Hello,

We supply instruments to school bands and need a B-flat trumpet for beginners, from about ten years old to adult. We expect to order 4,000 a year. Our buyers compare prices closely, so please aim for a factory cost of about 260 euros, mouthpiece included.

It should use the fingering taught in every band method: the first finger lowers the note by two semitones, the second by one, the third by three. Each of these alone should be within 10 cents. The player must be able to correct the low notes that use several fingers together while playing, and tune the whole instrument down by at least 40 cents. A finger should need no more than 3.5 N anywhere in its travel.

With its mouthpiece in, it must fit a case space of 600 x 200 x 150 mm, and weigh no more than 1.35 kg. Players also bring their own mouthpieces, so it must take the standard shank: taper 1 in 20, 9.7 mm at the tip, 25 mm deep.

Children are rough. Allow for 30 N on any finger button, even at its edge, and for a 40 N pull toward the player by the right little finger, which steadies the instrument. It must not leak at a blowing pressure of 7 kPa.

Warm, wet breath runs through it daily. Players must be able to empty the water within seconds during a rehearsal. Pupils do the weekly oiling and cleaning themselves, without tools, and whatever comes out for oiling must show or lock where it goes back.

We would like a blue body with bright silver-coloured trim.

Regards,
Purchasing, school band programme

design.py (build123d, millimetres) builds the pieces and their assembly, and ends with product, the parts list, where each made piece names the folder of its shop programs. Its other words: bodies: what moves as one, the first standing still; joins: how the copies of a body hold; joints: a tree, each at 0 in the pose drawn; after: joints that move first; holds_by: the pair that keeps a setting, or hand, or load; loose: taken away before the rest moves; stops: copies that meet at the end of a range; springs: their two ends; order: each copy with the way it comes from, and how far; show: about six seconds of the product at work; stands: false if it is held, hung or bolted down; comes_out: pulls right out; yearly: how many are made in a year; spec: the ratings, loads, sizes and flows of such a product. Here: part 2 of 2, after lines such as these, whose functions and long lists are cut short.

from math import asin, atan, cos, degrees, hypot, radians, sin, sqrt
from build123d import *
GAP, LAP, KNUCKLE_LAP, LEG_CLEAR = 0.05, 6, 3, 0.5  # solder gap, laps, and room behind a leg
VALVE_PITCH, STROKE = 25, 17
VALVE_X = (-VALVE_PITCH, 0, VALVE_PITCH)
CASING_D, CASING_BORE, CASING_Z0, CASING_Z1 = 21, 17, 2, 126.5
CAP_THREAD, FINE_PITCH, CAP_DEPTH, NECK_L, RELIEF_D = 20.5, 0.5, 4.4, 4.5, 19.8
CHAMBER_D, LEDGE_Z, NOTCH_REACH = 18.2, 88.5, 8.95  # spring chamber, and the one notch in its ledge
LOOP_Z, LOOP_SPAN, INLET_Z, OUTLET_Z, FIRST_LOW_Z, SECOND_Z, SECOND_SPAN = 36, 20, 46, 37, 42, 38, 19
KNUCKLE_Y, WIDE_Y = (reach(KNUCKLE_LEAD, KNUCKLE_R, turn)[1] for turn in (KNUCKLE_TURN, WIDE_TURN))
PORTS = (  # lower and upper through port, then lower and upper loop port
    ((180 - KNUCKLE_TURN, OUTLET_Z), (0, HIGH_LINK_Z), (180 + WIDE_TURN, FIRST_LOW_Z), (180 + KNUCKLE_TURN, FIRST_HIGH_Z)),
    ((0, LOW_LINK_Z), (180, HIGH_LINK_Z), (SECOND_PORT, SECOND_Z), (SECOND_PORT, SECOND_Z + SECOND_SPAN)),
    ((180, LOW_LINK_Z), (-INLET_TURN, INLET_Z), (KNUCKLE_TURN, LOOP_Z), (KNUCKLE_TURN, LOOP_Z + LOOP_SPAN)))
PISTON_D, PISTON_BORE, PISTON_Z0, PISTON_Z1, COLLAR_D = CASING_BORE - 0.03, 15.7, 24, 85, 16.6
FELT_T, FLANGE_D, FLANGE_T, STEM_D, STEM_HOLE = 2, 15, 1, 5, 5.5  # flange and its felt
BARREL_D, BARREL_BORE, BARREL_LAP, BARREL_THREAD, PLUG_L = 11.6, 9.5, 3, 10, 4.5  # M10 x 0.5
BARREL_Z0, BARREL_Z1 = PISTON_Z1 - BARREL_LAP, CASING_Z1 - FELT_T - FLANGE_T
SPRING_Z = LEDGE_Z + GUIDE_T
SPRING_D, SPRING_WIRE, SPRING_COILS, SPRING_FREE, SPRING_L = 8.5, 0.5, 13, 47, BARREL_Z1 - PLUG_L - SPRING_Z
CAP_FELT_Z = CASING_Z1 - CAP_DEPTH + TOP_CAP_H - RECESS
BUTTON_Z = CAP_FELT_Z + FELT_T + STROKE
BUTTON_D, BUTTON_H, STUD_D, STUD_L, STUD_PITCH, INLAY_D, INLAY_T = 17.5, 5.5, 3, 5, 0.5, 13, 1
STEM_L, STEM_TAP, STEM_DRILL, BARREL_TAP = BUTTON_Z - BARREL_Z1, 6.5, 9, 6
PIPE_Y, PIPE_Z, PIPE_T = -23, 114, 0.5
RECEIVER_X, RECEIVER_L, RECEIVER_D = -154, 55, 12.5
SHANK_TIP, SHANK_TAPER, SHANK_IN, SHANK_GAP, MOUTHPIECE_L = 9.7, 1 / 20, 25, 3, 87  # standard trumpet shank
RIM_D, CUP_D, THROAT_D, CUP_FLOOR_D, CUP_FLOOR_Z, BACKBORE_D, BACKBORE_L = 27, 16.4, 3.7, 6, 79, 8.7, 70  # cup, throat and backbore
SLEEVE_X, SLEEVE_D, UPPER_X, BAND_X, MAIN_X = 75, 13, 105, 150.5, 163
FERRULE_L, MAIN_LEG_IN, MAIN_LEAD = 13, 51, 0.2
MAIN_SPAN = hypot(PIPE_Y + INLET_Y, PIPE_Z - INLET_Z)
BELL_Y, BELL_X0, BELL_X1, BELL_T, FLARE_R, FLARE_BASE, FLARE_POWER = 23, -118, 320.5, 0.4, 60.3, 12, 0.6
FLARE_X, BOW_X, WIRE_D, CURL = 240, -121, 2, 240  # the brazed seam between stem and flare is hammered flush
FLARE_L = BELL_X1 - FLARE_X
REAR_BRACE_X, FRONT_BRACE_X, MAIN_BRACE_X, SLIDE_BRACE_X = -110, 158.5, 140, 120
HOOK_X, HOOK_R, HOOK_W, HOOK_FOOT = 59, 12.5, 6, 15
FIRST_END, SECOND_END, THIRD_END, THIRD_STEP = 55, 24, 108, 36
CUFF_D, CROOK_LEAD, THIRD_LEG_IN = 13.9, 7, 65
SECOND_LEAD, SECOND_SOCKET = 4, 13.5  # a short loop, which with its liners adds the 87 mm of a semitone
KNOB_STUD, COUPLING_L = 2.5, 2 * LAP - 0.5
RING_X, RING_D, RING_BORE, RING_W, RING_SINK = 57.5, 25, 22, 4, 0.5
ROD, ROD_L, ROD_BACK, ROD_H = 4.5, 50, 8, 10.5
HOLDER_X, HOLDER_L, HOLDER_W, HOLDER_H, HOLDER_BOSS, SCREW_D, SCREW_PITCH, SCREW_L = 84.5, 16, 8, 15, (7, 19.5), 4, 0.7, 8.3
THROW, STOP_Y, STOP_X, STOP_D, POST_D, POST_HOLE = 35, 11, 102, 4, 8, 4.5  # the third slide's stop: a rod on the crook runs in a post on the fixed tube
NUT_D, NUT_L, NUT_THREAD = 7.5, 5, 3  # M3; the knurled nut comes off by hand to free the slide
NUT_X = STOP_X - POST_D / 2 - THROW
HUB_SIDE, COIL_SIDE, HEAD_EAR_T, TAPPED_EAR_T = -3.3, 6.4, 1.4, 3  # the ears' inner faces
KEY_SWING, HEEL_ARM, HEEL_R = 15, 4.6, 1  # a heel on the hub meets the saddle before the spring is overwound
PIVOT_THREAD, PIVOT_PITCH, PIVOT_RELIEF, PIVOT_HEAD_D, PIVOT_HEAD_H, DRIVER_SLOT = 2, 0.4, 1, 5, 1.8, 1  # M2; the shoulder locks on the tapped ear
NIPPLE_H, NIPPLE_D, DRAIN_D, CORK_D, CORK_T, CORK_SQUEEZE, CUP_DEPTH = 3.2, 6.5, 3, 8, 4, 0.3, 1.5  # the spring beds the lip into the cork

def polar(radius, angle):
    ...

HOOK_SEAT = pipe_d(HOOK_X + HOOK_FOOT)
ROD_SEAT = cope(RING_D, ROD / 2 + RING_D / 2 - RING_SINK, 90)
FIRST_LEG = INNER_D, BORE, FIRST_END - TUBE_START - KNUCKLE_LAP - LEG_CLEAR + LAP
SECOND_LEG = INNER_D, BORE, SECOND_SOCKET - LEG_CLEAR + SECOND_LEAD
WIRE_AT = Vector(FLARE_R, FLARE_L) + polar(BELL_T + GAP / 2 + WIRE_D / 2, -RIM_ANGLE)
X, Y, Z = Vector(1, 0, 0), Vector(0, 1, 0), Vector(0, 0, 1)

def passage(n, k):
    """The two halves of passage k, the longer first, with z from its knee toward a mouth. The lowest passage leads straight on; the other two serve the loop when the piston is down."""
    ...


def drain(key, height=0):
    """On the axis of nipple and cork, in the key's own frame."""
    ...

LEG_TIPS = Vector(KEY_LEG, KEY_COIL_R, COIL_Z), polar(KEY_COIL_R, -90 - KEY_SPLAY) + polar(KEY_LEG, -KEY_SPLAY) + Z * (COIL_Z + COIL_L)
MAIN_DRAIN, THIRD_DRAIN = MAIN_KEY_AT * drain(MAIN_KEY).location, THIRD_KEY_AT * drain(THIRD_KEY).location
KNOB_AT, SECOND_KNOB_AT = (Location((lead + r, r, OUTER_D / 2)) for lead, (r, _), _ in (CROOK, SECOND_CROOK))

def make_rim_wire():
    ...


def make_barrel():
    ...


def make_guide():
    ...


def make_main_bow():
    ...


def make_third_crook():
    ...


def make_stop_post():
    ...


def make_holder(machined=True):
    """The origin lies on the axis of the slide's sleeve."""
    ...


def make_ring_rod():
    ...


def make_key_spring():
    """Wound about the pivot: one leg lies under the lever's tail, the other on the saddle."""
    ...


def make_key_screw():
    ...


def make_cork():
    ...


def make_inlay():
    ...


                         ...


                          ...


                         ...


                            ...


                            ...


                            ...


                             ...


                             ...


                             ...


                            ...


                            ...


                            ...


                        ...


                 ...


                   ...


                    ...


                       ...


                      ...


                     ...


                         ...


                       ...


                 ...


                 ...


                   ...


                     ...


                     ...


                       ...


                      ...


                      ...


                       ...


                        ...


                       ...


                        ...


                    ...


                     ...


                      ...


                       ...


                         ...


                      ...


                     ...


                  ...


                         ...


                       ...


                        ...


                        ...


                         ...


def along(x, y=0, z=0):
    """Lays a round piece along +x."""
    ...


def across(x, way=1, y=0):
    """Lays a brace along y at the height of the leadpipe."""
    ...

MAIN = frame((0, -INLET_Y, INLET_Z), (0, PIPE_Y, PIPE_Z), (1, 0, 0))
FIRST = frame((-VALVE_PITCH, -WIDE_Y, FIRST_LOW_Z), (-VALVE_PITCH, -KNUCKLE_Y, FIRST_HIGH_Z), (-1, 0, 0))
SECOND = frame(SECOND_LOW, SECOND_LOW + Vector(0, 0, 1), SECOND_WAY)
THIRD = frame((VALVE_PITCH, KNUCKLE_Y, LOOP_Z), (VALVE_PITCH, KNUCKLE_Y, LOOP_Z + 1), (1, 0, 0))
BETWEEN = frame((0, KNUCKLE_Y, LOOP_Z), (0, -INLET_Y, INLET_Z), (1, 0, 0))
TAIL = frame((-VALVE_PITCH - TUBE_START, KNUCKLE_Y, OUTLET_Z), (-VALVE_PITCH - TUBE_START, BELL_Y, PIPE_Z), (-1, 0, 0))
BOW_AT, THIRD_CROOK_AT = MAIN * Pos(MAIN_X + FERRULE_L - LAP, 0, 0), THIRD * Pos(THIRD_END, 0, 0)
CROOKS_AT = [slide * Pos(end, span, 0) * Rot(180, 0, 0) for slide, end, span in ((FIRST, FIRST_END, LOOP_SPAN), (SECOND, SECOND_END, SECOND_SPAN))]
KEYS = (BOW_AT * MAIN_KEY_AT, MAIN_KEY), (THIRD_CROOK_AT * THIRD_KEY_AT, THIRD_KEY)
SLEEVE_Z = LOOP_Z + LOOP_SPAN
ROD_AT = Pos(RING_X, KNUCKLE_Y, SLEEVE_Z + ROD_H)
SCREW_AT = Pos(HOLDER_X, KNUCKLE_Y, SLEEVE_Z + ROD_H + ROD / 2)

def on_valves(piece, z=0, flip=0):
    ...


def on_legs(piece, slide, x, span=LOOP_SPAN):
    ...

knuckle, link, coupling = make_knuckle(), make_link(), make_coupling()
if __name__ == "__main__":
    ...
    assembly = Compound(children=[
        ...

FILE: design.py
        along(FLARE_X + WIRE_AT.Y, BELL_Y, PIPE_Z) * make_rim_wire(),  # Rim wire-1
        TAIL * make_bell_bow(),  # Bell bow-1
        across(0, -1) * make_pipe_post(),  # Pipe post-1
        across(0) * make_bell_post(),  # Bell post-1
        across(REAR_BRACE_X, y=PIPE_Y) * make_rear_brace(),  # Rear brace-1

        across(FRONT_BRACE_X, y=PIPE_Y) * make_front_brace(),  # Front brace-1
        MAIN * Location((MAIN_BRACE_X, 0, 0), (-90, 0, 0)) * make_main_brace(),  # Main brace-1
        BETWEEN * Location((SLIDE_BRACE_X, 0, 0), (-90, 0, 0)) * make_slide_brace(),  # Slide brace-1
        Pos(VALVE_X[0], 0, 0) * make_first_piston(),  # First piston-1
        Pos(VALVE_X[1], 0, 0) * make_second_piston(),  # Second piston-1
        Pos(VALVE_X[2], 0, 0) * make_third_piston(),  # Third piston-1
        Pos(VALVE_X[0], 0, 0) * make_first_low_liner(),  # First low liner-1
        Pos(VALVE_X[0], 0, 0) * make_first_mid_liner(),  # First mid liner-1
        Pos(VALVE_X[0], 0, 0) * make_first_top_liner(),  # First top liner-1
        Pos(VALVE_X[1], 0, 0) * make_second_low_liner(),  # Second low liner-1
        Pos(VALVE_X[1], 0, 0) * make_second_mid_liner(),  # Second mid liner-1
        Pos(VALVE_X[1], 0, 0) * make_second_top_liner(),  # Second top liner-1
        Pos(VALVE_X[2], 0, 0) * make_third_low_liner(),  # Third low liner-1
        Pos(VALVE_X[2], 0, 0) * make_third_mid_liner(),  # Third mid liner-1
        Pos(VALVE_X[2], 0, 0) * make_third_top_liner(),  # Third top liner-1
        *on_valves(make_piston_plug(), PISTON_Z0),  # Piston plug
        *on_valves(make_barrel()),  # Barrel
        *on_valves(make_guide(), LEDGE_Z),  # Guide
        *on_valves(make_valve_spring(), SPRING_Z),  # Valve spring
        *on_valves(make_stem(), BARREL_Z1),  # Stem
        *on_valves(make_stem_felt(), CASING_Z1 - FELT_T),  # Stem felt
        *on_valves(make_top_cap(), CASING_Z1 - CAP_DEPTH),  # Top cap
        *on_valves(make_cap_felt(), CAP_FELT_Z),  # Cap felt
        *on_valves(make_button(), BUTTON_Z),  # Button
        *on_valves(make_inlay(), BUTTON_Z + BUTTON_H - INLAY_T),  # Inlay
        *on_valves(make_bottom_cap(), CASING_Z0 + CAP_DEPTH, 180),  # Bottom cap
        BOW_AT * make_main_bow(),  # Main bow-1
        *on_legs(make_ferrule(), MAIN, MAIN_X, MAIN_SPAN),  # Ferrule
        *on_legs(make_main_leg(), MAIN, MAIN_X - MAIN_LEG_IN, MAIN_SPAN),  # Main leg
        CROOKS_AT[0] * make_crook(),  # Crook-1
        CROOKS_AT[1] * make_second_crook(),  # Second crook-1
        *[place * spot * make_knob() for place, spot in zip(CROOKS_AT, (KNOB_AT, SECOND_KNOB_AT))],  # Knob
        *on_legs(make_first_leg(), FIRST, FIRST_END + LAP - FIRST_LEG[2]),  # First leg
        *on_legs(make_second_leg(), SECOND, SECOND_END + SECOND_LEAD - SECOND_LEG[2], SECOND_SPAN),  # Second leg
        THIRD_CROOK_AT * make_third_crook(),  # Third crook-1
        THIRD * along(THIRD_END - THIRD_LEG_IN) * make_third_leg(),  # Third leg-1
        THIRD * along(THIRD_END + LAP - COUPLING_L, LOOP_SPAN) * coupling,  # Coupling-2
        THIRD * along(THIRD_STEP, LOOP_SPAN) * make_third_sleeve(),  # Third sleeve-1
        THIRD * Location((STOP_X, 0, 0), (180, 0, 0)) * make_stop_post(),  # Stop post-1
        THIRD * along(NUT_X, 0, -STOP_Y) * make_stop_rod(),  # Stop rod-1
        THIRD * along(NUT_X, 0, -STOP_Y) * make_stop_nut(),  # Stop nut-1
        Pos(HOLDER_X, KNUCKLE_Y, SLEEVE_Z) * make_holder(),  # Holder-1
        ROD_AT * make_ring_rod(),  # Ring rod-1
        ROD_AT * ROD_SEAT[1] * Pos(0, 0, -RING_W / 2) * make_ring(),  # Ring-1
        SCREW_AT * make_thumbscrew(),  # Thumbscrew-1
        KEYS[0][0] * make_main_saddle(),  # Main saddle-1
        KEYS[1][0] * make_third_saddle(),  # Third saddle-1
        KEYS[0][0] * make_main_lever(),  # Main lever-1
        KEYS[1][0] * make_third_lever(),  # Third lever-1
        BOW_AT * MAIN_DRAIN * make_nipple(),  # Nipple-1
        *[place * drain(key, NIPPLE_H - CORK_SQUEEZE).location * make_cork() for place, key in KEYS],  # Cork
        *[place * make_key_spring() for place, _ in KEYS],  # Key spring
        *[place * Pos(0, 0, HUB_SIDE) * make_key_screw() for place, _ in KEYS],  # Key screw
        Location((RECEIVER_X + SHANK_IN, PIPE_Y, PIPE_Z), (0, -90, 0)) * make_mouthpiece(),  # Mouthpiece-1
    ])

BLUE, NICKEL = "#1c3782 paint", "nickel"
ORDINALS = "First", "Second", "Third"
LINERS = [[f"{name} {level} liner" for level in ("low", "mid", "top")] for name in ORDINALS]
MADE = {  # (material, finish): pieces
    ("brass C260", BLUE): "First casing, Second casing, Third casing, Link, Knuckle, Wide knuckle, Lower tube, First tube, Third tube, Third stub, "
                          "Leadpipe, Sleeve, Upper tube, Bell stem, Bell, Bell bow",
    ("brass C360", BLUE): "Spacer, Receiver, Band, Pipe post, Bell post, Rear brace, Front brace, Main brace, Slide brace, Stop post",
    ("brass CC754S", BLUE): "Second elbow, Inlet elbow, Hook",
    ("brass C260", NICKEL): "Main bow, Ferrule, Third sleeve, Ring",
    ("brass C360", NICKEL): "Stem, Button, Top cap, Bottom cap, Knob, Ring rod, Thumbscrew, Nipple, Stop rod, Stop nut",
    ("brass CC754S", NICKEL): "Crook, Second crook, Third crook, Holder, Main saddle, Third saddle, Main lever, Third lever",
    ("brass C360", "silver"): "Mouthpiece",
    ("brass C260", "brass"): "Rim wire, Coupling, Leadpipe end",
    ("brass C360", "brass"): "Barrel, Piston plug",
    ("stainless steel 304", "stainless steel"): "First piston, Second piston, Third piston",
    ("copper", "copper"): ", ".join(sum(LINERS, [])),
    ("nickel silver", NICKEL): "Main leg, First leg, Second leg, Third leg, Third inner",
    ("stainless spring steel 301", "stainless steel"): "Valve spring, Key spring",
    ("stainless steel 303", "stainless steel"): "Key screw",
    ("acetal (POM)", "white plastic"): "Guide",
    ("acrylic", "#ece8e4 plastic"): "Inlay",
    ("felt", "#c8786e felt"): "Stem felt, Cap felt",
    ("cork", "#3a2c2c cork"): "Cork"}

PIECES = {name: {"folder": name.lower().replace(" ", "_"), "material": material, "finish": finish} for (material, finish), names in MADE.items() for name in names.split(", ")}
PIECES["Key spring"]["flexible"] = True
for name in sum(LINERS, ["Bell"]):
    PIECES[name]["set"] = True


def thread(male, d, pitch, z0, z1):
    return {"male": male, "d": d, "pitch": pitch, "from": [0, 0, z0], "to": [0, 0, z1]}


for names, threads in (
        ([f"{n} casing" for n in ORDINALS], [thread(True, CAP_THREAD, FINE_PITCH, z, z + way * (NECK_L - 1)) for z, way in ((CASING_Z0, 1), (CASING_Z1, -1))]),
        (["Top cap", "Bottom cap"], [thread(False, CAP_THREAD, FINE_PITCH, 1, CAP_DEPTH - 1)]),
        (["Barrel"], [thread(False, BARREL_THREAD, FINE_PITCH, BARREL_Z1, BARREL_Z1 - BARREL_TAP)]),
        (["Stem"], [thread(True, BARREL_THREAD, FINE_PITCH, -PLUG_L, -1), thread(False, STUD_D, STUD_PITCH, STEM_L, STEM_L - STEM_TAP)]),
        (["Button"], [thread(True, STUD_D, STUD_PITCH, -STUD_L, -1)]),
        (["Holder"], [thread(False, SCREW_D, SCREW_PITCH, HOLDER_BOSS[1], ROD_H + ROD / 2)]),
        (["Key screw"], [thread(True, PIVOT_THREAD, PIVOT_PITCH, -TAPPED_EAR_T, -PIVOT_RELIEF)]),
        (["Main saddle", "Third saddle"], [thread(False, PIVOT_THREAD, PIVOT_PITCH, HUB_SIDE, HUB_SIDE - TAPPED_EAR_T)]),
        (["Stop rod"], [thread(True, NUT_THREAD, STUD_PITCH, -NUT_L, -1)]),
        (["Stop nut"], [thread(False, NUT_THREAD, STUD_PITCH, -NUT_L, 0)]),
        (["Thumbscrew"], [thread(True, SCREW_D, SCREW_PITCH, 0, SCREW_L)])):
    for name in names:
        PIECES[name]["threads"] = threads

SEAMS = [
    *[f"First casing-1, {between}, Second casing-1" for between in ("Link-1", "Spacer-1", "Spacer-2")],
    *[f"Second casing-1, {between}, Third casing-1" for between in ("Link-2", "Spacer-3", "Spacer-4")],
    "First tube-1, Wide knuckle-1, First casing-1, Knuckle-2, First tube-2",
    "Second elbow-1, Second casing-1, Second elbow-2",
    "Third tube-1, Knuckle-3, Third casing-1, Knuckle-4, Third stub-1, Third inner-1",
    "Third casing-1, Inlet elbow-1, Coupling-1, Lower tube-1, Main brace-1, Upper tube-1, Leadpipe end-1, Sleeve-1, Leadpipe-1, Receiver-1, Rear brace-1, Bell stem-1",
    "First casing-1, Knuckle-1, Bell bow-1, Bell stem-1, Bell post-1, Second casing-1, Pipe post-1, Leadpipe-1, Hook-1",
    "Band-1, Upper tube-1, Front brace-1, Bell stem-1, Bell-1, Rim wire-1", "Bell stem-1, Bell stem-2, Bell-1", "Bell stem-2, Bell bow-1",
    "Stop post-1, Third tube-1, Slide brace-1, Lower tube-1",
    "Main leg-1, Ferrule-1, Main bow-1, Ferrule-2, Main leg-2", "Nipple-1, Main bow-1, Main saddle-1",
    "First leg-1, Crook-1, First leg-2", "Crook-1, Knob-1", "Second leg-1, Second crook-1, Second leg-2", "Second crook-1, Knob-2",
    "Third leg-1, Third crook-1, Coupling-2, Third sleeve-1, Holder-1", "Stop rod-1, Third crook-1, Third saddle-1", "Ring rod-1, Ring-1",
    *[f"Piston plug-{n}, {name} piston-1, Barrel-{n}" for n, name in enumerate(ORDINALS, 1)],
    *[f"{name} piston-1, {each}-1" for name, liners in zip(ORDINALS, LINERS) for each in liners]]
SLIDES = (  # name, frame, pull until a leg leaves, and the two copies that meet when it is home
    ("main slide", MAIN, MAIN_LEG_IN, "Ferrule-1", "Lower tube-1"), ("first slide", FIRST, FIRST_LEG[2] - LAP, "Crook-1", "First tube-1"),
    ("second slide", SECOND, SECOND_SOCKET - LEG_CLEAR, "Second crook-1", "Second elbow-1"), ("third slide", THIRD, THIRD_LEG_IN, "Third crook-1", "Third tube-1"))
KEY_NAMES = ("main key", "main slide"), ("third key", "third slide")
RING_RANGE = -13, 9.3


def put(copies, way=None, travel=30):
    return {"put": copies.split(", "), **({"from": list(way), "travel": travel} if way else {})}


def way_of(place, way):
    return (place * Pos(way)).position - place.position


def water_key(n, name):
    place, key = KEYS[n - 1]
    out = way_of(place, Y)
    return [put(f"{name} saddle-1", out), put(f"Key spring-{n}", out),
            {"group": f"{name} key", "steps": [put(f"{name} lever-1"), put(f"Cork-{n}", -way_of(place, drain(key).z_dir), 5)]},
            put(f"@{name} key", out), put(f"Key screw-{n}", way_of(place, Z), 15)]


def valve(n, name):
    liners = [put(f"{LINERS[n - 1][k]}-1", passage(n - 1, k)[0].z_dir) for k in (1, 0, 2)]  # the middle one is balled out first, while there is room
    return [put(f"{name} piston-1"), *liners, put(f"Piston plug-{n}", -Z), put(f"Barrel-{n}", Z),
            put(f"Guide-{n}", X), put(f"Valve spring-{n}", Z, 40), put(f"Stem-{n}", Z), put(f"Stem felt-{n}", Z)]


product = {
    "name": "B-flat trumpet",
    "yearly": 4000,
    "pieces": PIECES,
    "bodies": {
        "body": ["Second casing-1"],
        **{f"valve {n}": [f"{name} piston-1", *[f"{each}-1" for each in LINERS[n - 1]], *[f"{part}-{n}" for part in ("Piston plug", "Barrel", "Stem", "Stem felt", "Button", "Inlay")]] for n, name in enumerate(ORDINALS, 1)},
        "main slide": ["Main bow-1", "Ferrule-1", "Ferrule-2", "Main leg-1", "Main leg-2", "Nipple-1", "Main saddle-1", "Key screw-1", "Key spring-1"],
        "first slide": ["Crook-1", "Knob-1", "First leg-1", "First leg-2"],
        "second slide": ["Second crook-1", "Knob-2", "Second leg-1", "Second leg-2"],
        "third slide": ["Third crook-1", "Third leg-1", "Coupling-2", "Third sleeve-1", "Holder-1", "Stop rod-1", "Stop nut-1", "Third saddle-1", "Key screw-2", "Key spring-2"],
        "ring": ["Ring rod-1", "Ring-1"], "thumbscrew": ["Thumbscrew-1"],
        "main key": ["Main lever-1", "Cork-1"], "third key": ["Third lever-1", "Cork-2"], "mouthpiece": ["Mouthpiece-1"]},
    "joins": [*[[a, b, "solder"] for seam in SEAMS for a, b in zip(seam.split(", "), seam.split(", ")[1:])],
              *[[f"Stem-{n}", f"Barrel-{n}", "glue"] for n in (1, 2, 3)],  # thread adhesive keeps the guides in
              *[[f"Inlay-{n}", f"Button-{n}", "glue"] for n in (1, 2, 3)], *[[f"Cap felt-{n}", f"Top cap-{n}", "press"] for n in (1, 2, 3)],
              *[[f"Stem felt-{n}", f"Stem-{n}", "press"] for n in (1, 2, 3)], ["Cork-1", "Main lever-1", "glue"], ["Cork-2", "Third lever-1", "glue"]],
    "joints": [
        *[{"name": f"valve {n}", "type": "slide", "on": "body", "moves": f"valve {n}", "at": [x, 0, INLET_Z], "axis": -Z, "range": [0, STROKE]} for n, x in enumerate(VALVE_X, 1)],
        # The slides stay set by the friction of their greased legs. All but the third have no outer stop: they pull right out, 3 mm past these ranges
        *[{"name": name, "type": "slide", "on": "body", "moves": name, "at": place.position, "axis": way_of(place, X), "range": [0, pull - 3], "comes_out": True} for name, place, pull, *_ in SLIDES[:3]],
        {"name": "third slide", "type": "slide", "on": "body", "moves": "third slide", "at": THIRD.position, "axis": X, "range": [0, THROW]},
        {"name": "thumbscrew", "type": "screw", "on": "third slide", "moves": "thumbscrew", "at": SCREW_AT.position, "axis": Z, "pitch": SCREW_PITCH, "range": [0, 3600], "comes_out": True},
        # These ends hold with the third slide home; with the slide drawn, the rod comes out to the rear
        {"name": "ring", "type": "slide", "on": "third slide", "moves": "ring", "at": ROD_AT.position, "axis": X, "range": RING_RANGE, "after": {"thumbscrew": 90}, "holds_by": ["Thumbscrew-1", "Ring rod-1"]},
        *[{"name": name, "type": "hinge", "on": slide, "moves": name, "at": place.position, "axis": way_of(place, -Z), "range": [0, KEY_SWING]} for (name, slide), (place, _) in zip(KEY_NAMES, KEYS)],
        # The mouthpiece wedges in its self-locking taper with no play, and a twist frees it
        {"name": "mouthpiece", "type": "slide", "on": "body", "moves": "mouthpiece", "at": [RECEIVER_X, PIPE_Y, PIPE_Z], "axis": -X, "range": [0, SHANK_IN + 5], "loose": True}],
    "stops": [*[{"joint": f"valve {n}", "at": at, "between": [f"{a}-{n}", f"{b}-{n}"]} for n in (1, 2, 3) for at, a, b in ((0, "Stem felt", "Top cap"), (STROKE, "Button", "Cap felt"))],
              *[{"joint": name, "at": 0, "between": pair} for name, _, _, *pair in SLIDES], {"joint": "third slide", "at": THROW, "between": ["Stop nut-1", "Stop post-1"]},
              *[{"joint": "ring", "at": at, "between": ["Ring-1", other]} for at, other in zip(RING_RANGE, ("Third casing-1", "Thumbscrew-1"))],
              {"joint": "main key", "at": 0, "between": ["Cork-1", "Nipple-1"]}, {"joint": "main key", "at": KEY_SWING, "between": ["Main lever-1", "Main saddle-1"]},
              {"joint": "third key", "at": 0, "between": ["Cork-2", "Third crook-1"]}, {"joint": "third key", "at": KEY_SWING, "between": ["Third lever-1", "Third saddle-1"]}],
    "springs": [*[{"copy": f"Valve spring-{n}", "from": ["body", [x, 0, SPRING_Z]], "to": [f"valve {n}", [x, 0, SPRING_Z + SPRING_L]]} for n, x in enumerate(VALVE_X, 1)],
                *[{"copy": f"Key spring-{n}", "from": [slide, (place * Pos(LEG_TIPS[1])).position], "to": [name, (place * Pos(LEG_TIPS[0])).position]}
                  for n, (name, slide), (place, _) in zip((1, 2), KEY_NAMES, KEYS)]],

    # Lacquer and plating come after the last seam of a group, before its springs, felts and corks.
    "order": [
        put("Second casing-1"), put("Link-1, Spacer-1, Spacer-2", -X), put("First casing-1", -X), put("Link-2, Spacer-3, Spacer-4", X), put("Third casing-1", X),
        *[put(copy, polar(1, PORTS[n][k][0])) for copy, n, k in (("Knuckle-1", 0, 0), ("Wide knuckle-1", 0, 2), ("Knuckle-2", 0, 3), ("Second elbow-1, Second elbow-2", 1, 2),
                                                                ("Knuckle-3, Knuckle-4", 2, 2), ("Inlet elbow-1", 2, 1))],
        put("First tube-1, First tube-2", -X), put("Third tube-1, Third stub-1, Coupling-1", X), put("Third inner-1", X), put("Stop post-1", Y),
        {"group": "bell", "steps": [put("Rim wire-1"), put("Bell-1", X, FLARE_L + 5), put("Bell stem-1", -X), put("Bell stem-2", Y)]},
        put("Bell post-1", Y), put("@bell", Y, 100), put("Bell bow-1", -X), put("Pipe post-1, Rear brace-1, Front brace-1", -Y),
        {"group": "leadpipe", "steps": [put("Leadpipe-1"), put("Receiver-1", -X), put("Sleeve-1", X), put("Leadpipe end-1", X), put("Upper tube-1", X), put("Band-1", X), put("Hook-1", Z)]},
        put("@leadpipe", -Y), put("Main brace-1", way_of(MAIN, -Y)), put("Slide brace-1", way_of(BETWEEN, Y)), put("Lower tube-1", X, 130),
        {"group": "main slide", "steps": [put("Main bow-1"), put("Ferrule-1, Ferrule-2", -X), put("Main leg-1, Main leg-2", -X), put("Nipple-1", way_of(BOW_AT * MAIN_DRAIN, Z)), *water_key(1, "Main")]},
        *[{"group": f"{name.lower()} slide", "steps": [put(bow), put(f"Knob-{n}", way_of(place, Z)), put(f"{name} leg-1, {name} leg-2", way_of(place, -X))]}
          for n, name, bow, place in zip((1, 2), ORDINALS, ("Crook-1", "Second crook-1"), CROOKS_AT)],
        {"group": "ring", "steps": [put("Ring rod-1"), put("Ring-1", Z)]},
        {"group": "third slide", "steps": [put("Third crook-1"), put("Third leg-1, Coupling-2, Stop rod-1", -X), put("Third sleeve-1", -X), put("Holder-1", Z), *water_key(2, "Third"),
                                           put("@ring", -X), put("Thumbscrew-1", Z)]},
        *[put(f"@{name}", way_of(place, X), pull + 5) for name, place, pull, *_ in SLIDES], put("Stop nut-1", -X, NUT_L + 2),
        *[step for n, name in enumerate(ORDINALS, 1) for step in (
            {"group": f"valve {n}", "steps": valve(n, name)},
            put(f"@valve {n}", Z, 110), put(f"Top cap-{n}", Z), put(f"Cap felt-{n}", Z), put(f"Button-{n}", Z), put(f"Inlay-{n}", Z), put(f"Bottom cap-{n}", -Z))],
        put("Mouthpiece-1", -X)],
    "show": [{"move": {"main slide": 10}, "seconds": 0.7}, {"move": {"valve 1": STROKE}, "seconds": 0.4}, {"move": {"valve 1": 0, "valve 2": STROKE}, "seconds": 0.4},
             {"move": {"valve 2": 0, "valve 3": STROKE}, "seconds": 0.4}, {"move": {"valve 1": STROKE, "third slide": 15}, "seconds": 0.6},
             {"move": {"valve 2": STROKE, "third slide": 28}, "seconds": 0.6}, {"move": {"valve 1": 0, "valve 2": 0, "valve 3": 0, "third slide": 0}, "seconds": 0.8},
             {"move": {"main key": KEY_SWING, "third key": KEY_SWING}, "seconds": 0.7}, {"move": {"main key": 0, "third key": 0}, "seconds": 0.6}, {"move": {"main slide": 0}, "seconds": 0.7}],
    "stands": False,
    "spec": {"size": [537, None, None], "grams": 1200,
             "loads": [{"joint": "valve 1", "newtons": 30}, {"on": "Hook-1", "newtons": 40, "way": -X, "at": [HOOK_X - HOOK_R, PIPE_Y, PIPE_Z + HOOK_SEAT / 2 + 2 + HOOK_R]}],
             "work": [{"drive": f"valve {n}", "by": "finger", "out": f"valve {n}", "travel": STROKE} for n in (1, 2, 3)],
             "flows": [{"of": "air", "bar": 0.07, "in": [RECEIVER_X + SHANK_IN - BACKBORE_L - 6, PIPE_Y, PIPE_Z], "out": [BOW_X, KNUCKLE_Y, OUTLET_Z],
                        "open": {f"valve {n}": down for n in (1, 2, 3)}, "bore": 3.5} for down in (0, STROKE)]},
}
